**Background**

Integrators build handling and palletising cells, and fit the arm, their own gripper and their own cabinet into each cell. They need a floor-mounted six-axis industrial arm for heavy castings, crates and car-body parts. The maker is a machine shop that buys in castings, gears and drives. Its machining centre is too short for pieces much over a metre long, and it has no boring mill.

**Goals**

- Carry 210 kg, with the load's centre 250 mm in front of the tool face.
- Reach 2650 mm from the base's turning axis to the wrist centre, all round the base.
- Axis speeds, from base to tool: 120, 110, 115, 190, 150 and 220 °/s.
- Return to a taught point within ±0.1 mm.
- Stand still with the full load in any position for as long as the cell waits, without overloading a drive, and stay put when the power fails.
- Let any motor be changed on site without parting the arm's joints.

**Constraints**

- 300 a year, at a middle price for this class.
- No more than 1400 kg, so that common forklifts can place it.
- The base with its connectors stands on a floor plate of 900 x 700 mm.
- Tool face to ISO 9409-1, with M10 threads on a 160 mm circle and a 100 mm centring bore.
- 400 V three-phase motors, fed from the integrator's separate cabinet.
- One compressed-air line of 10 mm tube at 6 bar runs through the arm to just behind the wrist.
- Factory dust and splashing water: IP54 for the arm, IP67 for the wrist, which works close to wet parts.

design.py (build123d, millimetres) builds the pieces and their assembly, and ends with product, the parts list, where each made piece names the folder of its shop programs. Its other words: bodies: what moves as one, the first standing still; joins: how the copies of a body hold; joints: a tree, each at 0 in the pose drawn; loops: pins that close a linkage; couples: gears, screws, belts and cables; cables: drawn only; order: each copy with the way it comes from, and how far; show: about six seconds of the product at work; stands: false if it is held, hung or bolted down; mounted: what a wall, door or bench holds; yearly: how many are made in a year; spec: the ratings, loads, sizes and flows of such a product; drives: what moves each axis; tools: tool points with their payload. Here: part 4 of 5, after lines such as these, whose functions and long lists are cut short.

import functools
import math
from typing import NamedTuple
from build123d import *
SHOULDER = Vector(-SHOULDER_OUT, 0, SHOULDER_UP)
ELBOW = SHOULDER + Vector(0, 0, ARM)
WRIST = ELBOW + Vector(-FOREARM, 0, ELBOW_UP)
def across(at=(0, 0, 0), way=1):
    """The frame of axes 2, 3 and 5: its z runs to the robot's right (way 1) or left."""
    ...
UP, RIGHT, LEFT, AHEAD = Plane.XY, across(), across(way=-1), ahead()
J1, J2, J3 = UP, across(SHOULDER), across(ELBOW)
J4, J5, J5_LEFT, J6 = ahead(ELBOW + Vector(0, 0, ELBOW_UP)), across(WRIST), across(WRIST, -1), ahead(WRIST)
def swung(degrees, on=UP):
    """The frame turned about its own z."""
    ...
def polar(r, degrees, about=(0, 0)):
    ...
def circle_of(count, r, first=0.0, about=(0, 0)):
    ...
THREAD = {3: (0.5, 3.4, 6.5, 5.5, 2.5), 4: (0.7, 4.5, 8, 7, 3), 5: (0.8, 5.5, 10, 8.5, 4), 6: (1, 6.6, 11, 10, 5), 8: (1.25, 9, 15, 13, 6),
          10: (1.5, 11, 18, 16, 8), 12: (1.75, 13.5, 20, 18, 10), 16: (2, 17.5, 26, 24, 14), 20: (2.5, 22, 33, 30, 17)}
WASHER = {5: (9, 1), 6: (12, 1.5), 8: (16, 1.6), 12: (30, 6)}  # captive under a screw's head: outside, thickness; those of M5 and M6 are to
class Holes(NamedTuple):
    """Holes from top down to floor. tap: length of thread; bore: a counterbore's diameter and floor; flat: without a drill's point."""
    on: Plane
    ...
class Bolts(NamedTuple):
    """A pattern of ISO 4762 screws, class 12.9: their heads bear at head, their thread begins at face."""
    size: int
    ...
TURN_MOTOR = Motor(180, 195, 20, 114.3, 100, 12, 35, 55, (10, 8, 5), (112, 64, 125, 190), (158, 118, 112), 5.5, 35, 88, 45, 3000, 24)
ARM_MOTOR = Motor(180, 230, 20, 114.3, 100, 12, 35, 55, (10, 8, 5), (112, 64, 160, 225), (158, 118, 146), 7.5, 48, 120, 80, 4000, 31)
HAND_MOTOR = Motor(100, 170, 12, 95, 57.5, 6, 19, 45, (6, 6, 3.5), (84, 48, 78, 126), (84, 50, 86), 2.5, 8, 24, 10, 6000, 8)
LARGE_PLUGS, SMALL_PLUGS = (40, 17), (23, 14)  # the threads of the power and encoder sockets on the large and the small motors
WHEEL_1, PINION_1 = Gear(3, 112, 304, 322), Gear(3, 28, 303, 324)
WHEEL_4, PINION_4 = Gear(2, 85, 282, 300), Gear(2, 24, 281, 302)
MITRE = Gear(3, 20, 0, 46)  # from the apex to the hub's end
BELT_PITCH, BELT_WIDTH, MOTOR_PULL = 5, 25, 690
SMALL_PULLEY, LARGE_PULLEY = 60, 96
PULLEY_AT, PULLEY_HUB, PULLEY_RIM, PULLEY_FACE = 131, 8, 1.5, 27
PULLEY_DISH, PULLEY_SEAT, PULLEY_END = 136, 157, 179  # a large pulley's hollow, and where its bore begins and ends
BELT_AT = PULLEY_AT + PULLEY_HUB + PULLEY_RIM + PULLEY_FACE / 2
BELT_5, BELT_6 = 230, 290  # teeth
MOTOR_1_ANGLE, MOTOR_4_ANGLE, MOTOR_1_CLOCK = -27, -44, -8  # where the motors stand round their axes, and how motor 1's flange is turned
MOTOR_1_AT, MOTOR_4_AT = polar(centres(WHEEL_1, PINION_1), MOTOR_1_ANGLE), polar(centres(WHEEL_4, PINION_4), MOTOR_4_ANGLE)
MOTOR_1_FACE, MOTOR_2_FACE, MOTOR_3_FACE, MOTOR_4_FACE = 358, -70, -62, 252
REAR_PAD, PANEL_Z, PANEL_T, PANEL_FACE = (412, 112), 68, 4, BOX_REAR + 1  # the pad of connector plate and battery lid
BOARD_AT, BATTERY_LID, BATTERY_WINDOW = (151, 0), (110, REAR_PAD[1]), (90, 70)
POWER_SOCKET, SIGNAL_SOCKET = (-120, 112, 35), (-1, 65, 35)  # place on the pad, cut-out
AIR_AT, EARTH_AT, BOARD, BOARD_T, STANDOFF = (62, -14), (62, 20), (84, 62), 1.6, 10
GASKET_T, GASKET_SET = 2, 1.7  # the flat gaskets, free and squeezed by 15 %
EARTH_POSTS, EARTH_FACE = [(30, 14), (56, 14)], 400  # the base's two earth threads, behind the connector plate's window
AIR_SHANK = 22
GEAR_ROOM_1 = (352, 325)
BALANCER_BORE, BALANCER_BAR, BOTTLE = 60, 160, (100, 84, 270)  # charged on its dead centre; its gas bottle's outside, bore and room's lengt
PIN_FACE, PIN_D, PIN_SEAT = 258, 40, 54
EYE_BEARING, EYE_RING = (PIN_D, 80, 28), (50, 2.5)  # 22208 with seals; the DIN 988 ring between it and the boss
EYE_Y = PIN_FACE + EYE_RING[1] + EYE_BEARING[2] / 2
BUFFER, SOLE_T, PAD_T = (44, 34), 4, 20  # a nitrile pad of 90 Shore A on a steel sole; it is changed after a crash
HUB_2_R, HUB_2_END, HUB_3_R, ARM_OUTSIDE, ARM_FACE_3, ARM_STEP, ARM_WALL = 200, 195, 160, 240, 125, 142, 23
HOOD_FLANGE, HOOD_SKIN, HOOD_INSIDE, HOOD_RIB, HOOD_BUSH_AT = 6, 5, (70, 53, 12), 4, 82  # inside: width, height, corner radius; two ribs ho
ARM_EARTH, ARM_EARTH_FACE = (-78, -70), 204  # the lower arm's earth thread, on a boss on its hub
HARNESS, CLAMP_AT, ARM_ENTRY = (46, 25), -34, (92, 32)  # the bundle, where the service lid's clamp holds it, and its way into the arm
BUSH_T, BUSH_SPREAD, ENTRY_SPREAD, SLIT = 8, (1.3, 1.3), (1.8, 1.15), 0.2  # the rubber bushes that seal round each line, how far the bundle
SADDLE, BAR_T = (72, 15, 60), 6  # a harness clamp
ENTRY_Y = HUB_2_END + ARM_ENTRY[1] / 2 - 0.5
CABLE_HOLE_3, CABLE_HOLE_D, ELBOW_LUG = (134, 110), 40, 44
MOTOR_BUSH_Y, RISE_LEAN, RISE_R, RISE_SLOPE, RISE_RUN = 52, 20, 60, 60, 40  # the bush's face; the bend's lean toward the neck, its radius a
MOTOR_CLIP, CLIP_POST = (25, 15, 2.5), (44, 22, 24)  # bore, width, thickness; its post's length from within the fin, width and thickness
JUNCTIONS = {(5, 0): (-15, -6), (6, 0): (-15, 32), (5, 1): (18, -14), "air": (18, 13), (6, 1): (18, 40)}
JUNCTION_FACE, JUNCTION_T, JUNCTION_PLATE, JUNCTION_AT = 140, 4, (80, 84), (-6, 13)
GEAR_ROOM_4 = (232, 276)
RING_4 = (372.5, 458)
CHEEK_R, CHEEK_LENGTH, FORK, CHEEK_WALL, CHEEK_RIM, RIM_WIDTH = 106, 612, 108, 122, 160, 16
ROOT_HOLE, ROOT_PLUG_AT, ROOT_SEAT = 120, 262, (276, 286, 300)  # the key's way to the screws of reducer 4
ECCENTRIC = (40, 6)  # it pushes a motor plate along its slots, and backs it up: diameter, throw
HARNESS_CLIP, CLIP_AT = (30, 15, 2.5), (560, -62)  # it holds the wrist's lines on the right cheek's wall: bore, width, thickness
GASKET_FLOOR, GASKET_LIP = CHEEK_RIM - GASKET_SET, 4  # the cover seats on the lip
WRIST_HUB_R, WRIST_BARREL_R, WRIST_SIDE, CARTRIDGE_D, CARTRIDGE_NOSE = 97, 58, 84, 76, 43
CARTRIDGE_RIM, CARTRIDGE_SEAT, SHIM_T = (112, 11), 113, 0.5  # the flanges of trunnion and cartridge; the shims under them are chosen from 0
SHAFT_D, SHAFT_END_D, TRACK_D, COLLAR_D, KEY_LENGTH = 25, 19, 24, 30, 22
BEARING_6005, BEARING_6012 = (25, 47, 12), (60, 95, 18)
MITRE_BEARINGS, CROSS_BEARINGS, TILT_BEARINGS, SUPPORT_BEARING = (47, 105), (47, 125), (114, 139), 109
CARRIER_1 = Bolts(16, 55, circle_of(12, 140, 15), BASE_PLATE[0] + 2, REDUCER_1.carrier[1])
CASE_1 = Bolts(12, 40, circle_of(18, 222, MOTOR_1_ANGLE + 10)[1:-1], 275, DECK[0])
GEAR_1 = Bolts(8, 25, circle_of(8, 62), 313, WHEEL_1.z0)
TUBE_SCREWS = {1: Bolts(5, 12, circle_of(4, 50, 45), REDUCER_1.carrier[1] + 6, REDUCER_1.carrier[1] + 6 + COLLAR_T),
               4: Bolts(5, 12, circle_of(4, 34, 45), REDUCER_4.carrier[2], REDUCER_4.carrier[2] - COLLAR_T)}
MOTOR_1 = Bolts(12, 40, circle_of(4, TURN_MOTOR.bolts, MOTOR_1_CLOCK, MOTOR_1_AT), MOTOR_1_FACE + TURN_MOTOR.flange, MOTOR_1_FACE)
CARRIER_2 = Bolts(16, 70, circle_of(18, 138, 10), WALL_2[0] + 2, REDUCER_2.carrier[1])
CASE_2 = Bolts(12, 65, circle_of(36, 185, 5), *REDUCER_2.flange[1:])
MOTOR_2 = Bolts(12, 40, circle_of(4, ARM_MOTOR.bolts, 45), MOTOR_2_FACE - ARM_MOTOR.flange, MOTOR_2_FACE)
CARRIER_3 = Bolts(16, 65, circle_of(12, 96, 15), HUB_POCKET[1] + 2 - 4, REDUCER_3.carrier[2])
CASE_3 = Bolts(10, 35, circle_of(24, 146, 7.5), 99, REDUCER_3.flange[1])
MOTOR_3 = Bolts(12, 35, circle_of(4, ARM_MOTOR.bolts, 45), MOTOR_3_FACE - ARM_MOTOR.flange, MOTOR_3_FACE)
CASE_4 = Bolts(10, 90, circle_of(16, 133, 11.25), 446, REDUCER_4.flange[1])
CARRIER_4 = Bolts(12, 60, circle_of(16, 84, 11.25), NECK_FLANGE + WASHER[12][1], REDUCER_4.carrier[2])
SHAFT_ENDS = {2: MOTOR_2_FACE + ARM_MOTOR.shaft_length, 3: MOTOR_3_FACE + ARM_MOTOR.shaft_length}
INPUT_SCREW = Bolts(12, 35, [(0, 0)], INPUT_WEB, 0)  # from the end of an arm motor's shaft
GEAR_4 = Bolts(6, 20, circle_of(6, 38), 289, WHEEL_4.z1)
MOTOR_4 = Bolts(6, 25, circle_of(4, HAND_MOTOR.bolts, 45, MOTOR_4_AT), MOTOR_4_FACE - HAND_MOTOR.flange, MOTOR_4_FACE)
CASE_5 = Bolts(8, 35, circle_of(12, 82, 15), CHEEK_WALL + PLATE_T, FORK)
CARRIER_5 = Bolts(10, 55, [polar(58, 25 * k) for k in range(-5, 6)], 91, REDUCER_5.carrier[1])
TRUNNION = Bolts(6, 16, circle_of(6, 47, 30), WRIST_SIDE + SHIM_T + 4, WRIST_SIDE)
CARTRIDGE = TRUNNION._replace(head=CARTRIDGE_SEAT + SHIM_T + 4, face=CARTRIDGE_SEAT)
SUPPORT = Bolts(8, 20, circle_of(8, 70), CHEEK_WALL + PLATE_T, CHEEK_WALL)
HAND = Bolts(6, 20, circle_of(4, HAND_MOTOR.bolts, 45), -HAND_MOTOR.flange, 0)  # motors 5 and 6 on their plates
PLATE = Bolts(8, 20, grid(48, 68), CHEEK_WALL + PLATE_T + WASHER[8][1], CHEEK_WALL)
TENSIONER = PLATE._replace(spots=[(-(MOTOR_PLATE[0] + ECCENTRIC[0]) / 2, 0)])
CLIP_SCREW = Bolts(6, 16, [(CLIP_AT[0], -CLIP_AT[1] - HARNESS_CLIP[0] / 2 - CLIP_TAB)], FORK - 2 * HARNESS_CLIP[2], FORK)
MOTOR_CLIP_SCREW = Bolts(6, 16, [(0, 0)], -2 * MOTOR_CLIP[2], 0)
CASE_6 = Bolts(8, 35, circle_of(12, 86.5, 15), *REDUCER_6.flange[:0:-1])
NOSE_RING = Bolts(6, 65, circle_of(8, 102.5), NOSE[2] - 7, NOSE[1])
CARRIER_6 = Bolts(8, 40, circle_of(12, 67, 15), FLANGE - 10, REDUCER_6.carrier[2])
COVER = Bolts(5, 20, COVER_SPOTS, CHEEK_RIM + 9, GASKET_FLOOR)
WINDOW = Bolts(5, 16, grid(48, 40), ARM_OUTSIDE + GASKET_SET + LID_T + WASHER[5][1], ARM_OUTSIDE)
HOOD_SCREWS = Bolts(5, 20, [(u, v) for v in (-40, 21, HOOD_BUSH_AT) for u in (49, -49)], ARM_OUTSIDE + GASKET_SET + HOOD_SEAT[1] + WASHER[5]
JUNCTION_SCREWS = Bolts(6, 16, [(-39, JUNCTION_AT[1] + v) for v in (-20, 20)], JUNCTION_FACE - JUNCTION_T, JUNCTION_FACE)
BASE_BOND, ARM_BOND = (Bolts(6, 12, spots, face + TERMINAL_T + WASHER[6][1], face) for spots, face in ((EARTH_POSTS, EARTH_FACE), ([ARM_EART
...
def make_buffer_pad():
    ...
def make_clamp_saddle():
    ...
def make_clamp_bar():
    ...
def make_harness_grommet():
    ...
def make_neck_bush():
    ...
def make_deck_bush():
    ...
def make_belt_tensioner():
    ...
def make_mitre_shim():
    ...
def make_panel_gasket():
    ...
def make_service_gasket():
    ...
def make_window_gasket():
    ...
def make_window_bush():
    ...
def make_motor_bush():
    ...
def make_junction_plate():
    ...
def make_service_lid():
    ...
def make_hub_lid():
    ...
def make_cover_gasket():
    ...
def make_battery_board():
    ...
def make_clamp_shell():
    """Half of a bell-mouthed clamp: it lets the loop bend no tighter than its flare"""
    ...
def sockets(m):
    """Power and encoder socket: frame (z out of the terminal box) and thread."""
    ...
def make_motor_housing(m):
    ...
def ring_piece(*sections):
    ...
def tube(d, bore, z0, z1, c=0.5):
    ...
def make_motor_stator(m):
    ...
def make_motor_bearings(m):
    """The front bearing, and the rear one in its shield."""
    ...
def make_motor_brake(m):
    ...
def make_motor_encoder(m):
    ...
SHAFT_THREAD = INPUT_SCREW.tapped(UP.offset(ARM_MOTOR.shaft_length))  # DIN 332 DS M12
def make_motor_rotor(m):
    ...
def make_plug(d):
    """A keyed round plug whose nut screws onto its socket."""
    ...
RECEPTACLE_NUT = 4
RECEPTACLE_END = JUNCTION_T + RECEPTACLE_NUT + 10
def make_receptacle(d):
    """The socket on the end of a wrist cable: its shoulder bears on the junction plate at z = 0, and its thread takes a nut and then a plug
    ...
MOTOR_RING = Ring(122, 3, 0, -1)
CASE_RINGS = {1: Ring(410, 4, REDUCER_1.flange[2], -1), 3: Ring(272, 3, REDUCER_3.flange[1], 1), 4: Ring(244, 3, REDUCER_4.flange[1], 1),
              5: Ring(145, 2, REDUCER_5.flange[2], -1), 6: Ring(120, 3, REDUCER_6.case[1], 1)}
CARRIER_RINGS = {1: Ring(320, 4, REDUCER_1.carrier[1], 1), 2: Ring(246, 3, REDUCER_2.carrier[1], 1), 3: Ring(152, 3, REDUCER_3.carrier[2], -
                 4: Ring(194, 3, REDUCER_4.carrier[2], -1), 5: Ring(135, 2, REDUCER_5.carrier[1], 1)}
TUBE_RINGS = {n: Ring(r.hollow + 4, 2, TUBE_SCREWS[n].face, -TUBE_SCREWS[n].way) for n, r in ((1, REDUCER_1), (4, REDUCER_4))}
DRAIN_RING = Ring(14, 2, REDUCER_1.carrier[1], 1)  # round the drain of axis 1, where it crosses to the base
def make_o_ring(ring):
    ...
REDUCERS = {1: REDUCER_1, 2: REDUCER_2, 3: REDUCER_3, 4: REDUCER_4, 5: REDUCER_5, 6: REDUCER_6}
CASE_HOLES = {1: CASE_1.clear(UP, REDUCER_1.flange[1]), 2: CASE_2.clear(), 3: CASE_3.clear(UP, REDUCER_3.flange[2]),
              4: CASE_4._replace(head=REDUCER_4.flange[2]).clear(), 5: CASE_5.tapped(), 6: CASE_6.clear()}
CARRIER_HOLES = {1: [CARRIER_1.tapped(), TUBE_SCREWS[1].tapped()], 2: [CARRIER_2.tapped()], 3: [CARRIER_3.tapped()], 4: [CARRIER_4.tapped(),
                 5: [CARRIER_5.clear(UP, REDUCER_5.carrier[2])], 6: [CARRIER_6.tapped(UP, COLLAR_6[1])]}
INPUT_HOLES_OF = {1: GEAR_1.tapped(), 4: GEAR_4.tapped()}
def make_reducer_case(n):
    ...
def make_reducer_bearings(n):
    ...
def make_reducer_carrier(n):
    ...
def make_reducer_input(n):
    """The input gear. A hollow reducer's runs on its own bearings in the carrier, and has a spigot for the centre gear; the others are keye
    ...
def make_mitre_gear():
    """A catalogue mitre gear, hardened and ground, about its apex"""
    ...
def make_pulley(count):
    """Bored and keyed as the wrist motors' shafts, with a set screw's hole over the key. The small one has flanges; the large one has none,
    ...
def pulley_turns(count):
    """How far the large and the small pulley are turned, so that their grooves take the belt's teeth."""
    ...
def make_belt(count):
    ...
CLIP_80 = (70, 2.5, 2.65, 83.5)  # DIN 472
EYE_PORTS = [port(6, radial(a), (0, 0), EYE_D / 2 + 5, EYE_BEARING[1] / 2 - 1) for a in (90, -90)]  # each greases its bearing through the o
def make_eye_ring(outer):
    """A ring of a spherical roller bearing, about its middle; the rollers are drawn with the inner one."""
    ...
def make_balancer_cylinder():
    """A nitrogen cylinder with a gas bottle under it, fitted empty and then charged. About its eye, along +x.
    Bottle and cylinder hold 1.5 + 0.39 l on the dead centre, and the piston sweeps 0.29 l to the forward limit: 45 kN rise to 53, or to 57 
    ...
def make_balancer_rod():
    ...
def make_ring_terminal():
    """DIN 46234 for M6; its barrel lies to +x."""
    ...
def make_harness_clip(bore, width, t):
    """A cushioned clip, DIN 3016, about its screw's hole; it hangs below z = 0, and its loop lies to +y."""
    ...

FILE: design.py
def make_air_union():
    """A push-in bulkhead union for 10 mm tube: its hexagon bears at z = 0, and its M20 x 1.5 shank points to +z."""
    with BuildPart() as union:
        disc(20, -16, AIR_SHANK)
        prism(shape(*circle_of(6, 24 / math.sqrt(3))), -6, 0)
        disc(8, -16, AIR_SHANK, mode=CUT)
        for z0, z1 in ((-16, 0), (6, AIR_SHANK)):
            disc(10.1, z0, z1, mode=CUT)
    return union.part


def module_at(length, n):
    """Where a socket holds the module of motor n."""
    return (n - 3.5) * (length - 4) / 6


def make_socket(at, length, width):
    """A rectangular heavy-duty bulkhead housing with its locking lever, and a frame into which each motor's cable clips with a contact module of its own."""
    with BuildPart() as socket:
        prism(shape(*oblong(length + 28, width + 8, 4)), 0, 4)
        prism(shape(*oblong(length + 8, width + 8, 4)), 0, 28)
        prism(shape(*oblong(length - 2, width - 2, 3)), -6, 0)
        for n in range(1, 7):
            prism(shape(*oblong((length - 4) / 6 - 1, width - 6, 0, (module_at(length, n), 0))), -16, -6)
        prism(shape(*oblong(length, width, 3)), 14, 30, mode=CUT)
        prism(shape(*oblong(length - 20, 6, 2, (0, width / 2 + 6))), 14, 26)
        machine(Holes(UP, socket_spots(0, length, width), THREAD[4][1], 4, 0, through=True))
    return socket.part


# ---------------------------------------------------------------- standard parts
@functools.cache
def make_screw(size, length):
    """ISO 4762."""
    head, key = THREAD[size][3:]
    with BuildPart() as screw:
        turn([(0, -length), (0.45 * size, -length), (size / 2, 0.05 * size - length), (size / 2, 0), (head / 2, 0), (head / 2, 0.9 * size), (head / 2 - 0.1 * size, size), (0, size)])
        prism(shape(*circle_of(6, key / math.sqrt(3))), 0.45 * size, size, mode=CUT)
    return screw.part


def make_set_screw(size):
    """ISO 4026, as long as it is thick; set with thread locker, or with sealant where it plugs a grease port."""
    with BuildPart() as screw:
        turn([(0, -size), (0.4 * size, -size), (size / 2, -0.9 * size), (size / 2, 0), (0, 0)])
        prism(shape(*circle_of(6, size / 2 / math.sqrt(3))), -0.5 * size, 0, mode=CUT)
    return screw.part


def make_hexagon(flats, length, bore):
    """A nut or a threaded spacer."""
    with BuildPart() as nut:
        prism(shape(*circle_of(6, flats / math.sqrt(3))), 0, length)
        disc(bore, 0, length, mode=CUT)
    return nut.part


@functools.cache
def make_washer_screw(size, length):
    """ISO 4762 with a captive washer."""
    outside, t = WASHER[size]
    with BuildPart() as screw:
        add(make_screw(size, length))
        disc(outside, -t, 0)
    return screw.part


def make_dowel(dowel):
    """ISO 2338; the one that is driven through the fork's cheek, under the input housing, is ISO 8735, with a thread to pull it by."""
    with BuildPart() as pin:
        turn(sleeve(steps(0, (dowel.d + 0.012, dowel.length)), c=dowel.d / 10))
        if dowel == CASE_DOWELS[5]:
            disc(5, dowel.length - 10, dowel.length, mode=CUT)
    return pin.part


def make_grease_nipple():
    with BuildPart() as nipple:
        turn([(0, -5.5), (3, -5.5), (3, 4), (2.4, 6), (2.4, 8), (3.25, 9.5), (2.2, 13), (0, 13)])
        prism(shape(*circle_of(6, 7 / math.sqrt(3))), 0.5, 3.5)
    return nipple.part


def make_outer_ring(size):
    bore, outside, width = size
    return ring_piece(tube(outside, bore + 0.32 * (outside - bore) + 0.04, 0, width, 0.3))


def make_inner_ring(size):
    bore, outside, width = size
    return ring_piece(tube(bore + 0.32 * (outside - bore), bore, 0, width, 0.3))


def make_seal(size):
    """A rotary shaft seal, DIN 3760 A, whose rubber case is 0.3 larger than its bore; its lip looks to +z."""
    r, h, w = size[0] / 2, (size[1] + 0.3 - size[0]) / 2, size[2]
    case = [(r + a * h, b * w) for a, b in ((0.93, 0), (1, 0.1), (1, 0.9), (0.93, 1), (0.76, 1), (0.72, 0.28))]
    return ring_piece(case + [(r + a * w, b * w) for a, b in ((0.34, 0.28), (0.4, 0.66), (0.3, 0.95), (0.23, 0.95), (-0.015, 0.72), (0.205, 0.28), (0.22, 0))])


def make_circlip(clip):
    with BuildPart() as ring:
        turn(tube(clip[3], clip[0], 0, clip[1], 0.1))
        prism(shape((0, 0), polar(clip[3], -8), polar(clip[3], 8)), 0, clip[1], mode=CUT)
    return ring.part


def make_support_ring():
    """DIN 988 S."""
    return ring_piece(tube(EYE_RING[0], PIN_D + 0.1, 0, EYE_RING[1], 0.2))


def make_key():
    """DIN 6885 A, lying in its keyway on +x."""
    with BuildPart() as key:
        prism(key_outline(HAND_MOTOR.key[0], 0, KEY_LENGTH), KEY_FLOOR, KEY_FLOOR + HAND_MOTOR.key[1], Plane.YZ)
    return key.part


# ================================================================ where things are
def on(frame, z=0.0, spin=0.0, at=(0, 0), flip=False):
    """A place on a frame's axis: z along it, turned by spin, and upside down if flipped."""
    return frame.location * Pos(*at, z) * Rot(0, 0, spin) * Rot(180 * flip, 0, 0)


def moved(frame, by):
    return Plane(Pos(by) * frame.location)


PLATE_5, PLATE_6 = moved(MOTOR_5_ON, WRIST), moved(MOTOR_6_ON, WRIST)
MOTORS = {1: (TURN_MOTOR, on(J1, MOTOR_1_FACE, MOTOR_1_CLOCK + 135, MOTOR_1_AT, True)), 2: (ARM_MOTOR, on(J2, MOTOR_2_FACE)), 3: (ARM_MOTOR, on(J3, MOTOR_3_FACE, -90)),
          4: (HAND_MOTOR, on(J4, MOTOR_4_FACE, 0, MOTOR_4_AT)), 5: (HAND_MOTOR, on(PLATE_5, CHEEK_WALL)), 6: (HAND_MOTOR, on(PLATE_6, CHEEK_WALL))}
(TILT_SPIN, ROTOR_5_SPIN), (CROSS_SPIN, ROTOR_6_SPIN) = pulley_turns(BELT_5), pulley_turns(BELT_6)
NOSE_SPIN = 180 / MITRE.teeth - CROSS_SPIN
# each pinion is turned so that its teeth stand in the gaps of its wheel
ROTOR_SPINS = {1: MOTOR_1_CLOCK + 135 - MOTOR_1_ANGLE * (1 + WHEEL_1.teeth / PINION_1.teeth) + 180 / PINION_1.teeth, 2: 0, 3: 90,
               4: MOTOR_4_ANGLE * (1 + WHEEL_4.teeth / PINION_4.teeth) + 180 / PINION_4.teeth, 5: ROTOR_5_SPIN, 6: ROTOR_6_SPIN}
ROTORS = {n: place * Rot(0, 0, ROTOR_SPINS[n]) for n, (_, place) in MOTORS.items()}
PLUGS = {n: [(place * frame.location, d) for frame, d in sockets(m)] for n, (m, place) in MOTORS.items()}
TILT_ON, CROSS_ON, NOSE_ON = swung(TILT_SPIN, J5), swung(CROSS_SPIN, J5_LEFT), swung(NOSE_SPIN, J6)
ARM_PIN_AT, SERVICE_AT, HOOD_AT = moved(ARM_PIN_ON, SHOULDER), swung(180, moved(WINDOWS[0], SHOULDER)), moved(HOOD_ON, SHOULDER)
EYE_AT = [p.from_local_coords((0, 0, EYE_Y)) for p in (ANCHOR, ARM_PIN_AT)]
STROKE = (EYE_AT[1] - EYE_AT[0]).normalized()
EYES = [Plane(p, STROKE, (0, 1, 0)).location for p in EYE_AT]
PANEL_ON = REAR.offset(PANEL_FACE + GASKET_SET)
BUFFERS = [buffer_seat(1), buffer_seat(-1), *(moved(frame, SHOULDER) for frame in ELBOW_STOPS)]
CLAMPS = [BASE_CLAMP, TURRET_CLAMP, across(SERVICE_AT.from_local_coords((0, CLAMP_AT, ARM_OUTSIDE)), -1)]
SHELLS = [moved(ARM_SHELL, SHOULDER), moved(ELBOW_SHELL, ELBOW)]
WINDOW_BUSH_AT = HOOD_AT.from_local_coords((0, HOOD_BUSH_AT - BUSH_T / 2, ARM_OUTSIDE + GASKET_SET))
MOTOR_BUSH_AT, MOTOR_CLIP_AT = on(across(ELBOW, -1), -MOTOR_BUSH_Y, -90, CABLE_HOLE_3), moved(CLIP_POST_ON, ELBOW)
RECEPTACLES = {line: on(J4, JUNCTION_FACE, at=spot, flip=True) for line, spot in JUNCTIONS.items()}
JUNCTION_UNION = on(J4, JUNCTION_FACE - JUNCTION_T, at=JUNCTIONS["air"])
SOCKET_SCREWS = Bolts(4, 8, PANEL_HOLES.spots, PANEL_T + 4, PANEL_T)
SPACER_SCREWS, BOARD_SCREWS = Bolts(3, 8, SPACER_SPOTS, PANEL_T, 0), Bolts(3, 6, SPACER_SPOTS, -STANDOFF - BOARD_T, -STANDOFF)
EARTH, NUT_T = Bolts(6, 16, [EARTH_AT], PANEL_T, 0), 5.2
# the earth leads' ring terminals: on the connector plate's stud, on the base's two posts, and on the lower arm
TERMINALS = [on(PANEL_ON, -NUT_T, 180, EARTH_AT, True), on(REAR, EARTH_FACE, 180, EARTH_POSTS[0]), on(REAR, EARTH_FACE, 90, EARTH_POSTS[1]), on(J2, ARM_EARTH_FACE, 60, ARM_EARTH)]
ROOT_PLUG_ON = Plane.YZ.offset(WRIST.X + ROOT_PLUG_AT).shift_origin((WRIST.X + ROOT_PLUG_AT, 0, WRIST.Z))
# the frames of the pieces that have the grease ports
INLET_FRAMES = {1: UP, 2: UP, 3: Plane(SHOULDER), 4: Plane(ELBOW), 5: J5, 6: Plane(WRIST)}
OUTLET_FRAMES = {1: UP, 2: Plane(SHOULDER), 3: Plane(ELBOW), 4: J4, 5: Plane(WRIST), 6: J6}
NIPPLES = [*((INLET_FRAMES[n], hole) for n, hole in INLETS.items()), *zip(map(Plane, EYES), EYE_PORTS)]
AXES = {1: J1, 2: J2, 3: J3, 4: J4, 5: J5, 6: J6}

SCREWS = {
    "Carrier screw 1": (CARRIER_1, J1), "Case screw 1": (CASE_1, J1), "Gear screw 1": (GEAR_1, J1), "Motor screw 1": (MOTOR_1, J1),
    "Carrier screw 2": (CARRIER_2, J2), "Case screw 2": (CASE_2, J2), "Motor screw 2": (MOTOR_2, J2),
    "Carrier screw 3": (CARRIER_3, J3), "Case screw 3": (CASE_3, J3), "Motor screw 3": (MOTOR_3, J3),
    "Carrier screw 4": (CARRIER_4, J4), "Case screw 4": (CASE_4, J4), "Gear screw 4": (GEAR_4, J4), "Motor screw 4": (MOTOR_4, J4),
    "Carrier screw 5": (CARRIER_5, J5), "Case screw 5": (CASE_5, J5), "Motor screw 5": (HAND, PLATE_5.offset(CHEEK_WALL)), "Plate screw 5": (PLATE, PLATE_5),
    "Carrier screw 6": (CARRIER_6, J6), "Case screw 6": (CASE_6, J6), "Motor screw 6": (HAND, PLATE_6.offset(CHEEK_WALL)), "Plate screw 6": (PLATE, PLATE_6),
    "Tensioner screw": (TENSIONER, PLATE_5, PLATE_6), "Clip screw": (CLIP_SCREW, J5), "Tube screw 1": (TUBE_SCREWS[1], J1), "Tube screw 4": (TUBE_SCREWS[4], J4),
    "Nose screw": (NOSE_RING, J6), "Cartridge screw": (CARTRIDGE, J6), "Trunnion screw": (TRUNNION, J5_LEFT), "Support screw": (SUPPORT, J5_LEFT),
    "Right cover screw": (COVER, J5), "Left cover screw": (COVER, J5_LEFT), "Lid screw": (WINDOW, SERVICE_AT), "Hood screw": (HOOD_SCREWS, HOOD_AT), "Hub screw": (HUB, J3),
    "Clamp screw": (CLAMP, *CLAMPS[:2], *SHELLS), "Lid clamp screw": (LID_CLAMP, CLAMPS[2]), "Junction screw": (JUNCTION_SCREWS, J4), "Motor clip screw": (MOTOR_CLIP_SCREW, MOTOR_CLIP_AT),
    "Input screw": (INPUT_SCREW, *(AXES[n].offset(end) for n, end in SHAFT_ENDS.items())), "Base earth screw": (BASE_BOND, REAR), "Arm earth screw": (ARM_BOND, J2),
    "Pin screw": (PIN, ANCHOR, ARM_PIN_AT), "Buffer screw": (STOP, *BUFFERS),
    "Panel screw": (PANEL_SCREWS, REAR), "Socket screw": (SOCKET_SCREWS, PANEL_ON), "Spacer screw": (SPACER_SCREWS, PANEL_ON), "Board screw": (BOARD_SCREWS, PANEL_ON),
    "Earth screw": (EARTH, PANEL_ON), "Battery lid screw": (BATTERY_SCREWS, REAR),
}


WITH_WASHER = ("Carrier screw 4", "Plate screw 5", "Plate screw 6", "Tensioner screw", "Lid screw", "Hood screw", "Base earth screw", "Arm earth screw")


def screws(name):
    bolts, *frames = SCREWS[name]
    piece = (make_washer_screw if name in WITH_WASHER else make_screw)(bolts.size, bolts.length)
    return [place * piece for frame in frames for place in bolts.places(frame)]


def dowel(dowels, n):
    pin = dowels[n]
    return on(AXES[n], min(pin.tip, pin.face + pin.sunk), at=pin.spot) * make_dowel(pin)


def mouth(frame, hole):
    """Where a port opens, with z pointing out of it."""
    return frame.location * on(hole.on, hole.top, at=hole.spots[0], flip=hole.top < hole.floor)


def for_motors(make, *numbers, places=None):
    piece = make(MOTORS[numbers[0]][0])
    return [(places[n] if places else MOTORS[n][1]) * piece for n in numbers]


def plugs(which, *numbers):
    piece = make_plug(PLUGS[numbers[0]][which][1])
    return [PLUGS[n][which][0] * piece for n in numbers]


def at_junction(piece, which, z=0):
    """On the power (0) or encoder (1) lines of motors 5 and 6."""
    return [RECEPTACLES[n, which] * Pos(0, 0, z) * piece for n in (5, 6)]


def small_plugs(which):
    piece = make_plug(SMALL_PLUGS[which])
    return [PLUGS[n][which][0] * piece for n in (4, 5, 6)] + at_junction(piece, which, JUNCTION_T + RECEPTACLE_NUT)


def receptacle_nuts(which):
    return at_junction(make_hexagon(SMALL_PLUGS[which] + 5, RECEPTACLE_NUT, SMALL_PLUGS[which]), which, JUNCTION_T)


def o_ring(frame, ring):
    return frame * ring.at * make_o_ring(ring)


if __name__ == "__main__":
    shaft_bearings = [on(frame, z) for frame, starts in ((J5_LEFT, CROSS_BEARINGS), (J6, MITRE_BEARINGS)) for z in starts]
    tilt_bearings, shell = [on(J5, z) for z in TILT_BEARINGS], make_clamp_shell()
    shafts = [(TILT_ON, TILT_SHAFT), (CROSS_ON, CROSS_SHAFT), (NOSE_ON, NOSE_SHAFT)]
    mitre, small_pulley, large_pulley, motor_plate = make_mitre_gear(), make_pulley(SMALL_PULLEY), make_pulley(LARGE_PULLEY), make_motor_plate()
    pulleys = [ROTORS[5] * Pos(0, 0, PULLEY_AT - CHEEK_WALL), ROTORS[6] * Pos(0, 0, PULLEY_AT - CHEEK_WALL), on(TILT_ON, PULLEY_END, flip=True), on(CROSS_ON, PULLEY_END, flip=True)]
    assembly = Compound(children=[
        Location() * make_base(),  # Base-1
        Location() * make_turret(),  # Turret-1
        Pos(SHOULDER) * make_lower_arm(),  # Lower arm-1
        Pos(ELBOW) * make_elbow_housing(),  # Elbow housing-1
        on(J4) * make_roll_ring(),  # Roll ring-1
        Pos(WRIST) * make_forearm(),  # Forearm-1
        Pos(WRIST) * make_left_cover(),  # Left cover-1
        Pos(WRIST) * make_right_cover(),  # Right cover-1
        *[on(frame, GASKET_FLOOR) * make_cover_gasket() for frame in (J5, J5_LEFT)],  # Cover gasket
        Pos(WRIST) * make_wrist_body(),  # Wrist body-1
        on(J6) * make_nose_ring(),  # Nose ring-1
        on(J6) * make_tool_flange(),  # Tool flange-1
        # reducers
        on(J1) * make_reducer_case(1),  # Reducer 1 case-1
        on(J1) * make_reducer_bearings(1),  # Reducer 1 bearings-1
        on(J1) * make_reducer_carrier(1),  # Reducer 1 carrier-1
        on(J1) * make_reducer_input(1),  # Reducer 1 input-1
        on(J2) * make_reducer_case(2),  # Reducer 2 case-1
        on(J2) * make_reducer_bearings(2),  # Reducer 2 bearings-1
        on(J2) * make_reducer_carrier(2),  # Reducer 2 carrier-1
        on(J2) * make_reducer_input(2),  # Reducer 2 input-1
        on(J3) * make_reducer_case(3),  # Reducer 3 case-1
        on(J3) * make_reducer_bearings(3),  # Reducer 3 bearings-1
        on(J3) * make_reducer_carrier(3),  # Reducer 3 carrier-1
        on(J3) * make_reducer_input(3),  # Reducer 3 input-1
        on(J4) * make_reducer_case(4),  # Reducer 4 case-1
        on(J4) * make_reducer_bearings(4),  # Reducer 4 bearings-1
        on(J4) * make_reducer_carrier(4),  # Reducer 4 carrier-1
        on(J4) * make_reducer_input(4),  # Reducer 4 input-1
        on(J5) * make_reducer_case(5),  # Reducer 5 case-1
        on(J5) * make_reducer_bearings(5),  # Reducer 5 bearings-1
        on(J5) * make_reducer_carrier(5),  # Reducer 5 carrier-1
        on(TILT_ON) * make_reducer_input(5),  # Reducer 5 input-1
        on(J6) * make_reducer_case(6),  # Reducer 6 case-1
        on(J6) * make_reducer_bearings(6),  # Reducer 6 bearings-1
        on(J6) * make_reducer_carrier(6),  # Reducer 6 carrier-1
        on(NOSE_ON) * make_reducer_input(6),  # Reducer 6 input-1
        # motors
        *for_motors(make_motor_housing, 1),  # Turn motor housing
        *for_motors(make_motor_stator, 1),  # Turn motor stator
        *for_motors(make_motor_bearings, 1),  # Turn motor bearings
        *for_motors(make_motor_brake, 1),  # Turn motor brake
        *for_motors(make_motor_encoder, 1),  # Turn motor encoder
        *for_motors(make_motor_rotor, 1, places=ROTORS),  # Turn motor rotor
        *for_motors(make_motor_housing, 2, 3),  # Arm motor housing
        *for_motors(make_motor_stator, 2, 3),  # Arm motor stator
        *for_motors(make_motor_bearings, 2, 3),  # Arm motor bearings
        *for_motors(make_motor_brake, 2, 3),  # Arm motor brake
        *for_motors(make_motor_encoder, 2, 3),  # Arm motor encoder
        *for_motors(make_motor_rotor, 2, 3, places=ROTORS),  # Arm motor rotor
        *for_motors(make_motor_housing, 4, 5, 6),  # Hand motor housing
        *for_motors(make_motor_stator, 4, 5, 6),  # Hand motor stator
        *for_motors(make_motor_bearings, 4, 5, 6),  # Hand motor bearings
        *for_motors(make_motor_brake, 4, 5, 6),  # Hand motor brake
        *for_motors(make_motor_encoder, 4, 5, 6),  # Hand motor encoder
        *for_motors(make_motor_rotor, 4, 5, 6, places=ROTORS),  # Hand motor rotor
        *plugs(0, 1, 2, 3),  # Large power plug
        *plugs(1, 1, 2, 3),  # Large encoder plug
        *small_plugs(0),  # Small power plug
        *small_plugs(1),  # Small encoder plug
        *at_junction(make_receptacle(SMALL_PLUGS[0]), 0),  # Power receptacle
        *at_junction(make_receptacle(SMALL_PLUGS[1]), 1),  # Encoder receptacle
        *receptacle_nuts(0),  # Power receptacle nut
        *receptacle_nuts(1),  # Encoder receptacle nut
        on(J4, JUNCTION_FACE - JUNCTION_T) * make_junction_plate(),  # Junction plate-1
        # gears, belts, shafts and their bearings
        on(J1) * make_centre_gear_1(),  # Centre gear 1-1
        ROTORS[1] * make_pinion_1(),  # Pinion 1-1
        ROTORS[1] * TURN_PINION.screw_place * make_set_screw(TURN_PINION.screw),  # Pinion screw 1-1
        on(J4) * make_centre_gear_4(),  # Centre gear 4-1
        ROTORS[4] * make_pinion_4(),  # Pinion 4-1
        ROTORS[4] * ROLL_PINION.screw_place * make_set_screw(ROLL_PINION.screw),  # Pinion screw 4-1
        on(J1) * make_cable_tube_1(),  # Cable tube 1-1
        on(J4) * make_cable_tube_4(),  # Cable tube 4-1
        *[on(frame, CHEEK_WALL) * motor_plate for frame in (PLATE_5, PLATE_6)],  # Motor plate
        *[on(frame, CHEEK_WALL, at=(TENSIONER.spots[0][0], -ECCENTRIC[1])) * make_belt_tensioner() for frame in (PLATE_5, PLATE_6)],  # Belt tensioner
        *[place * small_pulley for place in pulleys[:2]],  # Small pulley
        *[place * large_pulley for place in pulleys[2:]],  # Large pulley
        *[place * Plane.YZ.location * Pos(0, PULLEY_HUB / 2, keyway_top(HAND_MOTOR) + 4.7) * make_set_screw(5) for place in pulleys],  # Pulley screw
        on(J5, BELT_AT) * make_belt(BELT_5),  # Belt 5-1
        on(J5_LEFT, BELT_AT) * make_belt(BELT_6),  # Belt 6-1
        on(J5) * make_input_housing(),  # Input housing-1
        on(J5_LEFT) * make_trunnion(),  # Trunnion-1
        on(J5_LEFT) * make_support_housing(),  # Support housing-1
        on(J6) * make_mitre_cartridge(),  # Mitre cartridge-1
        *[place * make_mitre_shim() for place in (on(J5_LEFT, WRIST_SIDE), on(J6, CARTRIDGE_SEAT))],  # Mitre shim
        on(TILT_ON) * make_tilt_shaft(),  # Tilt shaft-1
        on(CROSS_ON) * make_cross_shaft(),  # Cross shaft-1
        on(NOSE_ON) * make_nose_shaft(),  # Nose shaft-1
        *[on(frame) * mitre for frame in (CROSS_ON, NOSE_ON)],  # Mitre gear
        *[on(frame, z) * make_key() for frame, s in shafts for z in s.keys],  # Key
        *[place * make_circlip(CLIP_47) for place in (on(J5_LEFT, CROSS_CLIP), on(J6, MITRE_CLIP), on(J5, TILT_CLIP))],  # Shaft circlip
        on(J5_LEFT, CROSS_BEARINGS[0] + B_W) * make_cross_spacer(),  # Cross spacer-1
        on(J6, MITRE_BEARINGS[0] + B_W) * make_long_spacer(),  # Long spacer-1
        on(J5, TILT_BEARINGS[0] + B_W) * make_short_spacer(),  # Short spacer-1
        *[place * make_outer_ring(BEARING_6005) for place in shaft_bearings],  # Shaft bearing outer ring
        *[place * make_inner_ring(BEARING_6005) for place in shaft_bearings],  # Shaft bearing inner ring
        *[place * make_outer_ring(BEARING_6005) for place in tilt_bearings],  # Tilt bearing outer ring
        *[place * make_inner_ring(BEARING_6005) for place in tilt_bearings],  # Tilt bearing inner ring
        on(J5_LEFT, SUPPORT_BEARING) * make_outer_ring(BEARING_6012),  # Support bearing outer ring-1
        on(J5_LEFT, SUPPORT_BEARING) * make_inner_ring(BEARING_6012),  # Support bearing inner ring-1
        on(J5_LEFT, SUPPORT_END) * make_circlip(CLIP_60),  # Trunnion circlip-1
        # seals and grease ports
        on(J1, GEAR_ROOM_1[1] + TUBE_1_SEAL[2], flip=True) * make_seal(TUBE_1_SEAL),  # Tube seal 1-1
        on(J4, GEAR_ROOM_4[1] - TUBE_4_SEAL[2]) * make_seal(TUBE_4_SEAL),  # Tube seal 4-1
        on(J4, RING_4[1], flip=True) * make_seal(SEAL_4),  # Roll seal-1
        on(J6, 204, flip=True) * make_seal(SEAL_6),  # Nose seal-1
        on(J5_LEFT, SUPPORT_START) * make_seal(SUPPORT_SEAL),  # Support seal-1
        *[place * make_seal(SHAFT_SEAL) for place in (on(J5, INPUT_START + SHAFT_SEAL[2], flip=True), on(J5_LEFT, TRUNNION_END, flip=True))],  # Shaft seal
        o_ring(on(J1), CASE_RINGS[1]),  # Case ring 1-1
        o_ring(on(J2), CASE_2_GLAND.ring),  # Case ring 2-1
        o_ring(on(J3), CASE_RINGS[3]),  # Case ring 3-1
        o_ring(on(J4), CASE_RINGS[4]),  # Case ring 4-1
        o_ring(on(J5), CASE_RINGS[5]),  # Case ring 5-1
        o_ring(on(J6), CASE_RINGS[6]),  # Case ring 6-1
        o_ring(on(J1), CARRIER_RINGS[1]),  # Carrier ring 1-1
        o_ring(on(J1, at=GREASE_WAYS[1][0]), DRAIN_RING),  # Drain ring-1
        o_ring(on(J2), CARRIER_RINGS[2]),  # Carrier ring 2-1
        o_ring(on(J3), CARRIER_RINGS[3]),  # Carrier ring 3-1
        o_ring(on(J4), CARRIER_RINGS[4]),  # Carrier ring 4-1
        o_ring(on(J5), CARRIER_RINGS[5]),  # Carrier ring 5-1
        o_ring(on(J1), TUBE_RINGS[1]),  # Tube ring 1-1
        o_ring(on(J4), TUBE_RINGS[4]),  # Tube ring 4-1
        o_ring(on(J5), INPUT_GLAND.ring),  # Input ring-1
        o_ring(on(J5_LEFT), TRUNNION_GLAND.ring),  # Trunnion ring-1
        o_ring(on(J5_LEFT), SUPPORT_GLAND.ring),  # Support ring-1
        o_ring(on(ROOT_PLUG_ON), ROOT_GLAND.ring),  # Root ring-1
        *[o_ring(MOTORS[n][1], MOTOR_RING) for n in (1, 2, 3)],  # Motor ring
        *[mouth(frame, hole) * make_grease_nipple() for frame, hole in NIPPLES],  # Grease nipple
        *[mouth(OUTLET_FRAMES[n], OUTLETS[n]) * make_set_screw(8) for n in (2, 3, 4, 5, 6)],  # Grease plug
        mouth(OUTLET_FRAMES[1], OUTLETS[1]) * make_set_screw(OUTLETS[1].d),  # Drain plug-1
        # balancer, buffers and lids
        EYES[0] * make_balancer_cylinder(),  # Balancer cylinder-1
        EYES[1] * make_balancer_rod(),  # Balancer rod-1
        *[place * make_eye_ring(True) for place in EYES],  # Eye bearing outer ring
        *[place * make_eye_ring(False) for place in EYES],  # Eye bearing inner ring
        *[place * Pos(0, 0, EYE_BEARING[2] / 2) * make_circlip(CLIP_80) for place in EYES],  # Eye circlip
        *[on(frame, PIN_FACE) * make_support_ring() for frame in (ANCHOR, ARM_PIN_AT)],  # Eye support ring
        *[on(frame) * make_balancer_pin() for frame in (ANCHOR, ARM_PIN_AT)],  # Balancer pin
        *[on(frame) * make_buffer_sole() for frame in BUFFERS],  # Buffer sole
        *[on(frame, SOLE_T) * make_buffer_pad() for frame in BUFFERS],  # Buffer pad
        on(SERVICE_AT, ARM_OUTSIDE) * make_service_gasket(),  # Service gasket-1
        on(SERVICE_AT, ARM_OUTSIDE + GASKET_SET) * make_service_lid(),  # Service lid-1
        on(HOOD_AT, ARM_OUTSIDE) * make_window_gasket(),  # Window gasket-1
        on(HOOD_AT, ARM_OUTSIDE + GASKET_SET) * make_window_lid(),  # Window lid-1
        Pos(WINDOW_BUSH_AT) * make_window_bush(),  # Window bush-1
        *[on(frame, at=(0, SADDLE[1] / 2)) * Rot(90, 0, 0) * make_clamp_saddle() for frame in CLAMPS],  # Clamp saddle
        *[place * shell for frame in SHELLS for place in (on(frame), on(frame, SADDLE[2], 180, flip=True))],  # Clamp shell
        *[on(frame, SADDLE[2]) * make_clamp_bar() for frame in CLAMPS + SHELLS],  # Clamp bar
        *[on(CLAMPS[2], LID_CLAMP.face, at=spot) * make_hexagon(10, 7, 6) for spot in CLAMP.spots],  # Clamp nut
        Pos(SHOULDER + Vector(0, ENTRY_Y, ARM_STEP)) * make_harness_grommet(),  # Harness grommet-1
        on(J1, DECK_BUSH.floor) * make_deck_bush(),  # Deck bush-1
        on(J4, NECK_BUSH.top) * make_neck_bush(),  # Neck bush-1
        MOTOR_BUSH_AT * make_motor_bush(),  # Motor bush-1
        on(MOTOR_CLIP_AT, spin=-RISE_SLOPE) * make_harness_clip(*MOTOR_CLIP),  # Motor clip-1
        on(J5, FORK, at=CLIP_SCREW.spots[0]) * make_harness_clip(*HARNESS_CLIP),  # Harness clip-1
        on(J3, ARM_OUTSIDE) * make_hub_lid(),  # Hub lid-1
        on(ROOT_PLUG_ON) * make_root_plug(),  # Root plug-1
        on(ROOT_PLUG_ON, ROOT_RIM[0], flip=True) * make_circlip(CLIP_122),  # Root circlip-1
        *[place * make_air_union() for place in (on(PANEL_ON, PANEL_T, at=AIR_AT, flip=True), on(ROOT_PLUG_ON), JUNCTION_UNION)],  # Air union
        *[place * make_hexagon(24, 5, 20) for place in (on(PANEL_ON, at=AIR_AT, flip=True), on(ROOT_PLUG_ON, 5), JUNCTION_UNION * Pos(0, 0, JUNCTION_T))],  # Union nut
        # the connector plate and the battery lid
        on(REAR, PANEL_FACE) * make_panel_gasket(),  # Panel gasket-1
        on(PANEL_ON) * make_connector_plate(),  # Connector plate-1
        on(PANEL_ON, PANEL_T, at=(POWER_SOCKET[0], 0)) * make_socket(*POWER_SOCKET),  # Power socket-1
        on(PANEL_ON, PANEL_T, at=(SIGNAL_SOCKET[0], 0)) * make_socket(*SIGNAL_SOCKET),  # Signal socket-1
        on(PANEL_ON) * make_battery_lid(),  # Battery lid-1
        on(PANEL_ON, -STANDOFF, at=BOARD_AT, flip=True) * make_battery_board(),  # Battery board-1
        *[on(PANEL_ON, -STANDOFF, at=spot) * make_hexagon(5.5, STANDOFF, 3) for spot in SPACER_SPOTS],  # Spacer
        *[on(PANEL_ON, z, at=EARTH_AT, flip=True) * make_hexagon(10, NUT_T, 6) for z in (0, -NUT_T - 1)],  # Earth nut
        *[place * make_ring_terminal() for place in TERMINALS],  # Earth terminal
        # dowels and screws
        dowel(CARRIER_DOWELS, 1),  # Carrier dowel 1-1
        dowel(CASE_DOWELS, 1),  # Case dowel 1-1
        dowel(CARRIER_DOWELS, 2),  # Carrier dowel 2-1
        dowel(CASE_DOWELS, 2),  # Case dowel 2-1
        dowel(CARRIER_DOWELS, 3),  # Carrier dowel 3-1
        dowel(CASE_DOWELS, 3),  # Case dowel 3-1
        dowel(CARRIER_DOWELS, 4),  # Carrier dowel 4-1
        dowel(CASE_DOWELS, 4),  # Case dowel 4-1
        dowel(CARRIER_DOWELS, 5),  # Carrier dowel 5-1
        dowel(CASE_DOWELS, 5),  # Case dowel 5-1
        dowel(CARRIER_DOWELS, 6),  # Carrier dowel 6-1
        dowel(CASE_DOWELS, 6),  # Case dowel 6-1
        *screws("Carrier screw 1"),  # Carrier screw 1
        *screws("Case screw 1"),  # Case screw 1
        *screws("Gear screw 1"),  # Gear screw 1
        *screws("Tube screw 1"),  # Tube screw 1

        *screws("Motor screw 1"),  # Motor screw 1
        *screws("Carrier screw 2"),  # Carrier screw 2
        *screws("Case screw 2"),  # Case screw 2
        *screws("Motor screw 2"),  # Motor screw 2
        *screws("Carrier screw 3"),  # Carrier screw 3
        *screws("Case screw 3"),  # Case screw 3
        *screws("Motor screw 3"),  # Motor screw 3
        *screws("Carrier screw 4"),  # Carrier screw 4
        *screws("Case screw 4"),  # Case screw 4
        *screws("Gear screw 4"),  # Gear screw 4
        *screws("Tube screw 4"),  # Tube screw 4
        *screws("Motor screw 4"),  # Motor screw 4
        *screws("Carrier screw 5"),  # Carrier screw 5
        *screws("Case screw 5"),  # Case screw 5
        *screws("Motor screw 5"),  # Motor screw 5
        *screws("Plate screw 5"),  # Plate screw 5
        *screws("Carrier screw 6"),  # Carrier screw 6
        *screws("Case screw 6"),  # Case screw 6
        *screws("Motor screw 6"),  # Motor screw 6
        *screws("Plate screw 6"),  # Plate screw 6
        *screws("Tensioner screw"),  # Tensioner screw
        *screws("Clip screw"),  # Clip screw
        *screws("Motor clip screw"),  # Motor clip screw
        *screws("Cartridge screw"),  # Cartridge screw
        *screws("Nose screw"),  # Nose screw
        *screws("Trunnion screw"),  # Trunnion screw
        *screws("Support screw"),  # Support screw
        *screws("Right cover screw"),  # Right cover screw
        *screws("Left cover screw"),  # Left cover screw
        *screws("Lid screw"),  # Lid screw
        *screws("Hood screw"),  # Hood screw
        *screws("Junction screw"),  # Junction screw
        *screws("Input screw"),  # Input screw
        *screws("Hub screw"),  # Hub screw
        *screws("Clamp screw"),  # Clamp screw
        *screws("Lid clamp screw"),  # Lid clamp screw
        *screws("Pin screw"),  # Pin screw
        *screws("Buffer screw"),  # Buffer screw
        *screws("Panel screw"),  # Panel screw
        *screws("Socket screw"),  # Socket screw
        *screws("Spacer screw"),  # Spacer screw
        *screws("Board screw"),  # Board screw
        *screws("Earth screw"),  # Earth screw
        *screws("Base earth screw"),  # Base earth screw
        *screws("Arm earth screw"),  # Arm earth screw
        *screws("Battery lid screw"),  # Battery lid screw
    ])


# ================================================================ the product
def every(*names):
    """The copies of these screws."""
    return [f"{name}-{k + 1}" for name in names for k in range(len(SCREWS[name][0].spots) * (len(SCREWS[name]) - 1))]


def copies(name, *numbers):
    return [f"{name}-{k}" for k in numbers]


def pattern(name, k):
    """The screws on the k-th frame of a pattern."""
    count = len(SCREWS[name][0].spots)
    return every(name)[(k - 1) * count:k * count]


def one(*names):
    return [f"{name}-1" for name in names]


def thread(d, a, b, male=False, pitch=None):
    return {"male": male, "d": d, "pitch": pitch or THREAD[d][0], "from": [round(v, 3) for v in a], "to": [round(v, 3) for v in b]}


def threads(*features):
    return [thread(h.d, h.on.from_local_coords((*spot, h.top)), h.on.from_local_coords((*spot, h.top - math.copysign(h.tap, h.top - h.floor))))
            for h in features if isinstance(h, Holes) and h.tap for spot in h.spots]


PAINT, BLACK, STEEL = "#a9b6ee paint", "blackened steel", "ground steel"
IRON, ALLOY, WROUGHT, SHAFT_STEEL, SHEET = "ductile iron", "aluminium A356", "aluminium 6061-T6", "alloy steel 42CrMo4", "mild steel S235"
MADE = {
    "Base": (IRON, PAINT, *BASE_CUTS, *BASE_JIG), "Turret": (IRON, PAINT, *TURRET_CUTS, *TURRET_JIG), "Lower arm": (IRON, PAINT, *ARM_CUTS, *ARM_JIG), "Elbow housing": (IRON, PAINT, *ELBOW_CUTS, *ELBOW_JIG),
    "Forearm": (ALLOY, PAINT, *FOREARM_CUTS, *FOREARM_JIG), "Left cover": (ALLOY, PAINT), "Right cover": (ALLOY, PAINT), "Wrist body": (IRON, PAINT, *WRIST_CUTS, *WRIST_JIG),
    "Roll ring": ("steel C45", PAINT, OUTLETS[4]), "Nose ring": (WROUGHT, PAINT, OUTLETS[6]), "Root plug": (WROUGHT, PAINT), "Tool flange": (SHAFT_STEEL, PAINT, *TOOL_HOLES),
    "Cable tube 1": ("steel C45", STEEL), "Cable tube 4": ("steel C45", STEEL),
    "Input housing": ("steel C45", BLACK, *INPUT_HOLES), "Trunnion": ("steel C45", BLACK), "Support housing": ("steel C45", BLACK), "Mitre cartridge": ("steel C45", BLACK),
    "Long spacer": ("steel C45", STEEL), "Cross spacer": ("steel C45", STEEL), "Short spacer": ("steel C45", STEEL), "Mitre shim": ("steel DC01", STEEL), "Belt tensioner": (SHEET, "zinc steel"),
    "Tilt shaft": (SHAFT_STEEL, STEEL), "Cross shaft": (SHAFT_STEEL, STEEL), "Nose shaft": (SHAFT_STEEL, STEEL), "Balancer pin": (SHAFT_STEEL, PAINT),
    "Motor plate": (SHEET, "zinc steel", MOTOR_PLATE_HOLES), "Connector plate": (SHEET, PAINT, PANEL_HOLES), "Service lid": (SHEET, PAINT), "Window lid": (ALLOY, PAINT), "Hub lid": (SHEET, PAINT),
    "Battery lid": (SHEET, PAINT), "Buffer sole": (SHEET, PAINT), "Clamp saddle": (WROUGHT, "aluminium"), "Clamp bar": (WROUGHT, "aluminium"),
    "Clamp shell": ("PA6-GF30", "black plastic"), "Junction plate": (SHEET, "zinc steel"),
    **dict.fromkeys(("Cover gasket", "Panel gasket", "Service gasket", "Window gasket", "Harness grommet", "Deck bush", "Window bush", "Motor bush", "Neck bush"), ("rubber NBR", "black rubber")),
    "Buffer pad": ("rubber NBR", PAINT.replace("paint", "rubber")),
    "Battery board": ("FR4", "green"),
}
pieces = {name: {"folder": name.lower().replace(" ", "_"), "material": material, "finish": finish, **({"threads": threads(*cuts)} if cuts else {})}
          for name, (material, finish, *cuts) in MADE.items()}


def buy(name, what, material="steel", finish=STEEL, grams=None, **more):
    pieces[name] = {"bought": what, "material": material, "finish": finish, **({"grams": round(grams, 1)} if grams else {}), **more}


MOTOR_NAMES = {1: ("Turn motor", 1), 2: ("Arm motor", 1), 3: ("Arm motor", 2), 4: ("Hand motor", 1), 5: ("Hand motor", 2), 6: ("Hand motor", 3)}
MOTOR_PARTS = {"housing": ("aluminium", PAINT, 0.22), "stator": ("copper", "copper", 0.42), "bearings": ("steel", STEEL, 0.03), "brake": ("steel", BLACK, 0.14),
               "encoder": ("PBT", "black plastic", 0.01), "rotor": ("steel", STEEL, 0.18)}
for n in (1, 2, 4):
    m = MOTORS[n][0]
    for part, (material, finish, share) in MOTOR_PARTS.items():
        buy(f"{MOTOR_NAMES[n][0]} {part}", f"AC servo motor {m.frame} frame, 400 V {m.kw} kW, {m.rated} N m, up to {m.rpm} rpm, with 24 V spring brake of {m.brake} N m, absolute encoder and thermal protector"
            + f", for {MOTOR_PULL} N across its shaft" * (m is HAND_MOTOR), material, finish, 1000 * m.kg * share)
    pieces[f"{MOTOR_NAMES[n][0]} housing"]["threads"] = [thread(d, frame.origin, frame.from_local_coords((0, 0, 10)), True, 1) for frame, d in sockets(m)]
pieces["Arm motor rotor"]["threads"] = threads(SHAFT_THREAD)
for name, d, amps in zip(("Large power plug", "Large encoder plug", "Small power plug", "Small encoder plug"), LARGE_PLUGS + SMALL_PLUGS, (70, 3, 30, 3)):
    buy(name, f"keyed round {name.split()[1]} plug M{d}, {amps} A", "zinc", PAINT, d ** 3 / 140, threads=[thread(d, (0, 0, 1), (0, 0, 10), pitch=1)])
for kind, d, amps in zip(("Power", "Encoder"), SMALL_PLUGS, (30, 3)):
    buy(f"{kind} receptacle", f"keyed round {kind.lower()} bulkhead socket M{d}, {amps} A, with cable gland", "zinc", "nickel", d ** 3 / 140, threads=[thread(d, (0, 0, 0), (0, 0, RECEPTACLE_END), True, 1)])
    buy(f"{kind} receptacle nut", f"thin brass lock nut M{d} x 1", "brass", "nickel", d / 3, threads=[thread(d, (0, 0, 0), (0, 0, RECEPTACLE_NUT), pitch=1)])
for n, r in REDUCERS.items():
    what = f"{'hollow ' * bool(r.hollow)}cycloidal reducer {r.rated} N m, ratio {r.ratio}, with {'taper roller ' * bool(r.rollers)}main bearings for {r.tilting} N m of tilting{' and seal' * (n not in (4, 6))}"
    case, gear = 0.22 if n in (2, 3) else 0.3, 0.019 if n == 5 else 0.028  # their shares of the unit's mass
    for part, finish, share, holes in (("case", PAINT, case, [CASE_HOLES[n]]), ("bearings", "brass", 0.028, []), ("carrier", STEEL, 0.972 - case - gear, CARRIER_HOLES[n]), ("input", BLACK, gear, [INPUT_HOLES_OF.get(n)])):
        buy(f"Reducer {n} {part}", what, "steel", finish, 1000 * r.kg * share, threads=threads(*holes))
# The first stages of axes 1 and 4 run at up to 15 m/s, so their gears come from the maker of the hollow reducers, with flanks ground after hardening
GROUND = "case-hardened to 58 HRC, flanks ground to ISO 1328 grade 6"
for n, wheel, p, grams in ((1, WHEEL_1, TURN_PINION, (11300, 1130)), (4, WHEEL_4, ROLL_PINION, (2750, 390))):
    buy(f"Centre gear {n}", f"spur centre gear module {wheel.module}, {wheel.teeth} teeth, {GROUND}", "case-hardening steel 16MnCr5", grams=grams[0])
    buy(f"Pinion {n}", f"spur motor pinion module {p.gear.module}, {p.gear.teeth} teeth, bore {p.motor.shaft}, keyway, {GROUND}", "case-hardening steel 16MnCr5", grams=grams[1], threads=threads(p.hole))
for name, count, form, grams in (("Small pulley", SMALL_PULLEY, "flanged", 640), ("Large pulley", LARGE_PULLEY, "dished", 700)):
    buy(name, f"timing pulley 5 mm GT, {count} teeth, {form}, 25 mm belt, hard-anodised on a steel hub, bore 19, keyway", "aluminium", "aluminium", grams, threads=[thread(5, (keyway_top(HAND_MOTOR), 0, PULLEY_HUB / 2), (19, 0, PULLEY_HUB / 2))])
for name, count in (("Belt 5", BELT_5), ("Belt 6", BELT_6)):
    buy(name, f"timing belt round-tooth 5 mm, 25 wide, endless, {count * BELT_PITCH} long, {count} teeth, high-torque GT for 1000 N", "rubber", "black rubber", count * 0.42, flexible=True)
for name, size in (("Tube seal 1", TUBE_1_SEAL), ("Tube seal 4", TUBE_4_SEAL), ("Roll seal", SEAL_4), ("Nose seal", SEAL_6), ("Support seal", SUPPORT_SEAL), ("Shaft seal", SHAFT_SEAL)):
    buy(name, "rotary shaft seal {} x {} x {}, type A, fkm".format(*size), "rubber FKM", "black rubber", size[1] * size[2] / 20)
GLANDS = {"Input ring": INPUT_GLAND, "Trunnion ring": TRUNNION_GLAND, "Support ring": SUPPORT_GLAND, "Root ring": ROOT_GLAND, "Case ring 2": CASE_2_GLAND}
# Machined joints without a ring, and screws and unions that pass into a gear room or the forearm, get anaerobic sealant, which isn't drawn
for name, ring in {"Motor ring": MOTOR_RING, "Drain ring": DRAIN_RING, **{name: gland.ring for name, gland in GLANDS.items()},
                   **{f"{kind} ring {n}": r for kind, rings in (("Case", CASE_RINGS), ("Carrier", CARRIER_RINGS), ("Tube", TUBE_RINGS)) for n, r in rings.items()}}.items():
    pieces[name] = {"bought": f"ORING {ring.bore}x{ring.cord}", "material": "rubber NBR", "finish": "black rubber"}
for name, (bolts, *_) in SCREWS.items():
    pieces[name] = {"bought": f"ISO4762 M{bolts.size}x{bolts.length}", "finish": PAINT if bolts in (CASE_2, CARRIER_2, MOTOR_1, MOTOR_2, MOTOR_3, MOTOR_4, COVER, NOSE_RING, CARRIER_6, PIN, STOP) else BLACK}
for name in ("Trunnion screw", "Cartridge screw", "Junction screw"):  # their grip is short, so they get medium-strength thread lock
    pieces[name]["bought"] += " thread lock"
for name in WITH_WASHER:
    size, length = SCREWS[name][0][:2]
    buy(name, f"socket screw M{size} x {length}, class 12.9, with captive {'toothed ' * (size < 8)}washer {WASHER[size][0]} x {WASHER[size][1]}", finish=BLACK,
        grams=size ** 2 * (length + 2.2 * size) / 160, threads=[thread(size, (0, 0, -WASHER[size][1]), (0, 0, -length), True)])
for kind, dowels in (("Carrier", CARRIER_DOWELS), ("Case", CASE_DOWELS)):
    pieces.update({f"{kind} dowel {n}": {"bought": f"ISO2338 {pin.d}x{pin.length}"} for n, pin in dowels.items()})
buy("Case dowel 5", "dowel pin ISO8735 8 x 24, with M5 pulling thread", grams=8)
for name, size in (("Pinion screw 1", TURN_PINION.screw), ("Pinion screw 4", ROLL_PINION.screw), ("Pulley screw", 5), ("Grease plug", 8), ("Drain plug", OUTLETS[1].d)):
    pieces[name] = {"bought": f"ISO4026 M{size}x{size}"}
for ring in ("outer", "inner"):
    pieces[f"Shaft bearing {ring} ring"] = {"bought": "BEARING 6005"}
    buy(f"Support bearing {ring} ring", "ball bearing 6012-2RS, 60 x 95 x 18, 30.7 kN, 23.2 kN static, sealed and greased for life", "bearing steel", grams=210)
    buy(f"Tilt bearing {ring} ring", "ball bearing 6005-2RS, 25 x 47 x 12, 11.9 kN, sealed and greased for life", "bearing steel", grams=40)
    buy(f"Eye bearing {ring} ring", "spherical roller bearing 22208-2RS, 40 x 80 x 28, 98 kN, 91 kN static, sealed, with grease groove", "bearing steel", grams=285)
for name, what in (("Earth nut", "ISO4032 M6"), ("Clamp nut", "ISO7040 M6")):
    pieces[name] = {"bought": what}
buy("Earth terminal", "crimp ring terminal DIN46234 M6, 10 mm2", "copper", "tin", 2.5)
buy("Mitre gear", "mitre bevel gear module 3, 20 teeth, bore 19, keyway, hardened and ground", grams=240)
buy("Key", "parallel key DIN6885 A 6 x 6 x 22, steel C45", grams=6)
buy("Shaft circlip", "internal circlip DIN472 47 x 1.75", "spring steel", BLACK, 7, flexible=True)
buy("Harness clip", "cushioned cable clip DIN3016, 30 x 15, for M6", finish="zinc steel", grams=25)
buy("Motor clip", "cushioned cable clip DIN3016, 25 x 15, for M6", finish="zinc steel", grams=22)
buy("Trunnion circlip", "external circlip DIN471 60 x 2", "spring steel", BLACK, 13, flexible=True)
buy("Eye circlip", "internal circlip DIN472 80 x 2.5", "spring steel", BLACK, 22, flexible=True)
buy("Eye support ring", "support ring DIN988 S 40 x 50 x 2.5, hardened", "spring steel", grams=14)
buy("Root circlip", "light internal circlip, flat wire, for bore 122, 2.5 thick", "spring steel", BLACK, 38, flexible=True)
buy("Grease nipple", "grease nipple DIN71412 A M6", finish="zinc steel", grams=3, threads=[thread(6, (0, 0, 0), (0, 0, -5.5), True)])
buy("Spacer", "hexagon standoff M3 x 10, tapped through", "brass", "brass", 2, threads=[thread(3, (0, 0, 0), (0, 0, STANDOFF))])
for part, grams, grease in zip(("cylinder", "rod"), (11000, 2600), EYE_PORTS):
    buy(f"Balancer {part}", f"nitrogen gas spring with 1.5 l bottle and eyes bored 80 H7, {BALANCER_BORE} bore, 120 stroke, {BALANCER_BAR} bar, 45 to 53 kN", finish=PAINT, grams=grams, threads=threads(grease))
buy("Air union", "push-in bulkhead union M20 x 1.5 for 10 mm tube, 10 bar", "brass", "nickel", 60, threads=[thread(20, (0, 0, 0), (0, 0, AIR_SHANK), True, 1.5)])
buy("Union nut", "thin brass lock nut M20 x 1.5", "brass", "nickel", 8, threads=[thread(20, (0, 0, 0), (0, 0, 5), pitch=1.5)])
buy("Power socket", "heavy-duty modular bulkhead connector size 24B, 500 V, six clip-in modules: 6 contacts of 70 A, 12 of 40 A, 12 of 10 A for the brakes, and two earth terminals", "aluminium", "grey paint", 420)
buy("Signal socket", "heavy-duty modular bulkhead connector size 10B, six clip-in modules: 51 signal contacts of 10 A, 50 V", "aluminium", "grey paint", 240)


def motor(n, *parts):
    name, copy = MOTOR_NAMES[n]
    return [f"{name} {part}-{copy}" for part in parts or MOTOR_PARTS]


def plug_pair(n):
    return [f"{'Large' if n < 4 else 'Small'} {kind} plug-{(n - 1) % 3 + 1}" for kind in ("power", "encoder")]


def fixed_motor(n):
    return [*motor(n, *list(MOTOR_PARTS)[:-1]), *plug_pair(n), *every(f"Motor screw {n}"), *[f"Motor ring-{n}"] * (n < 4)]


def reducer(n, *parts):
    return [f"Reducer {n} {part}-1" for part in parts or ("case", "bearings", "carrier", "input")]


def without_input(n):
    return reducer(n, "case", "bearings", "carrier")


def nipple(n):
    return f"Grease nipple-{n}"


def grease_plug(n):
    return f"Grease plug-{n - 1}" if n > 1 else "Drain plug-1"


def ports(n):
    return [nipple(n), grease_plug(n)]


def eye(k, *rings):
    return [f"Eye bearing {ring} ring-{k}" for ring in rings or ("outer", "inner")]


def buffer(k):
    return [f"Buffer sole-{k}", f"Buffer pad-{k}", *pattern("Buffer screw", k)]


def clamp(k):
    screwed = pattern("Clamp screw", k) if k < 3 else every("Lid clamp screw") + copies("Clamp nut", 1, 2)
    return [f"Clamp saddle-{k}", f"Clamp bar-{k}", *screwed]


def bell_clamp(k):
    return [*copies("Clamp shell", 2 * k - 1, 2 * k), f"Clamp bar-{k + 3}", *pattern("Clamp screw", k + 2)]
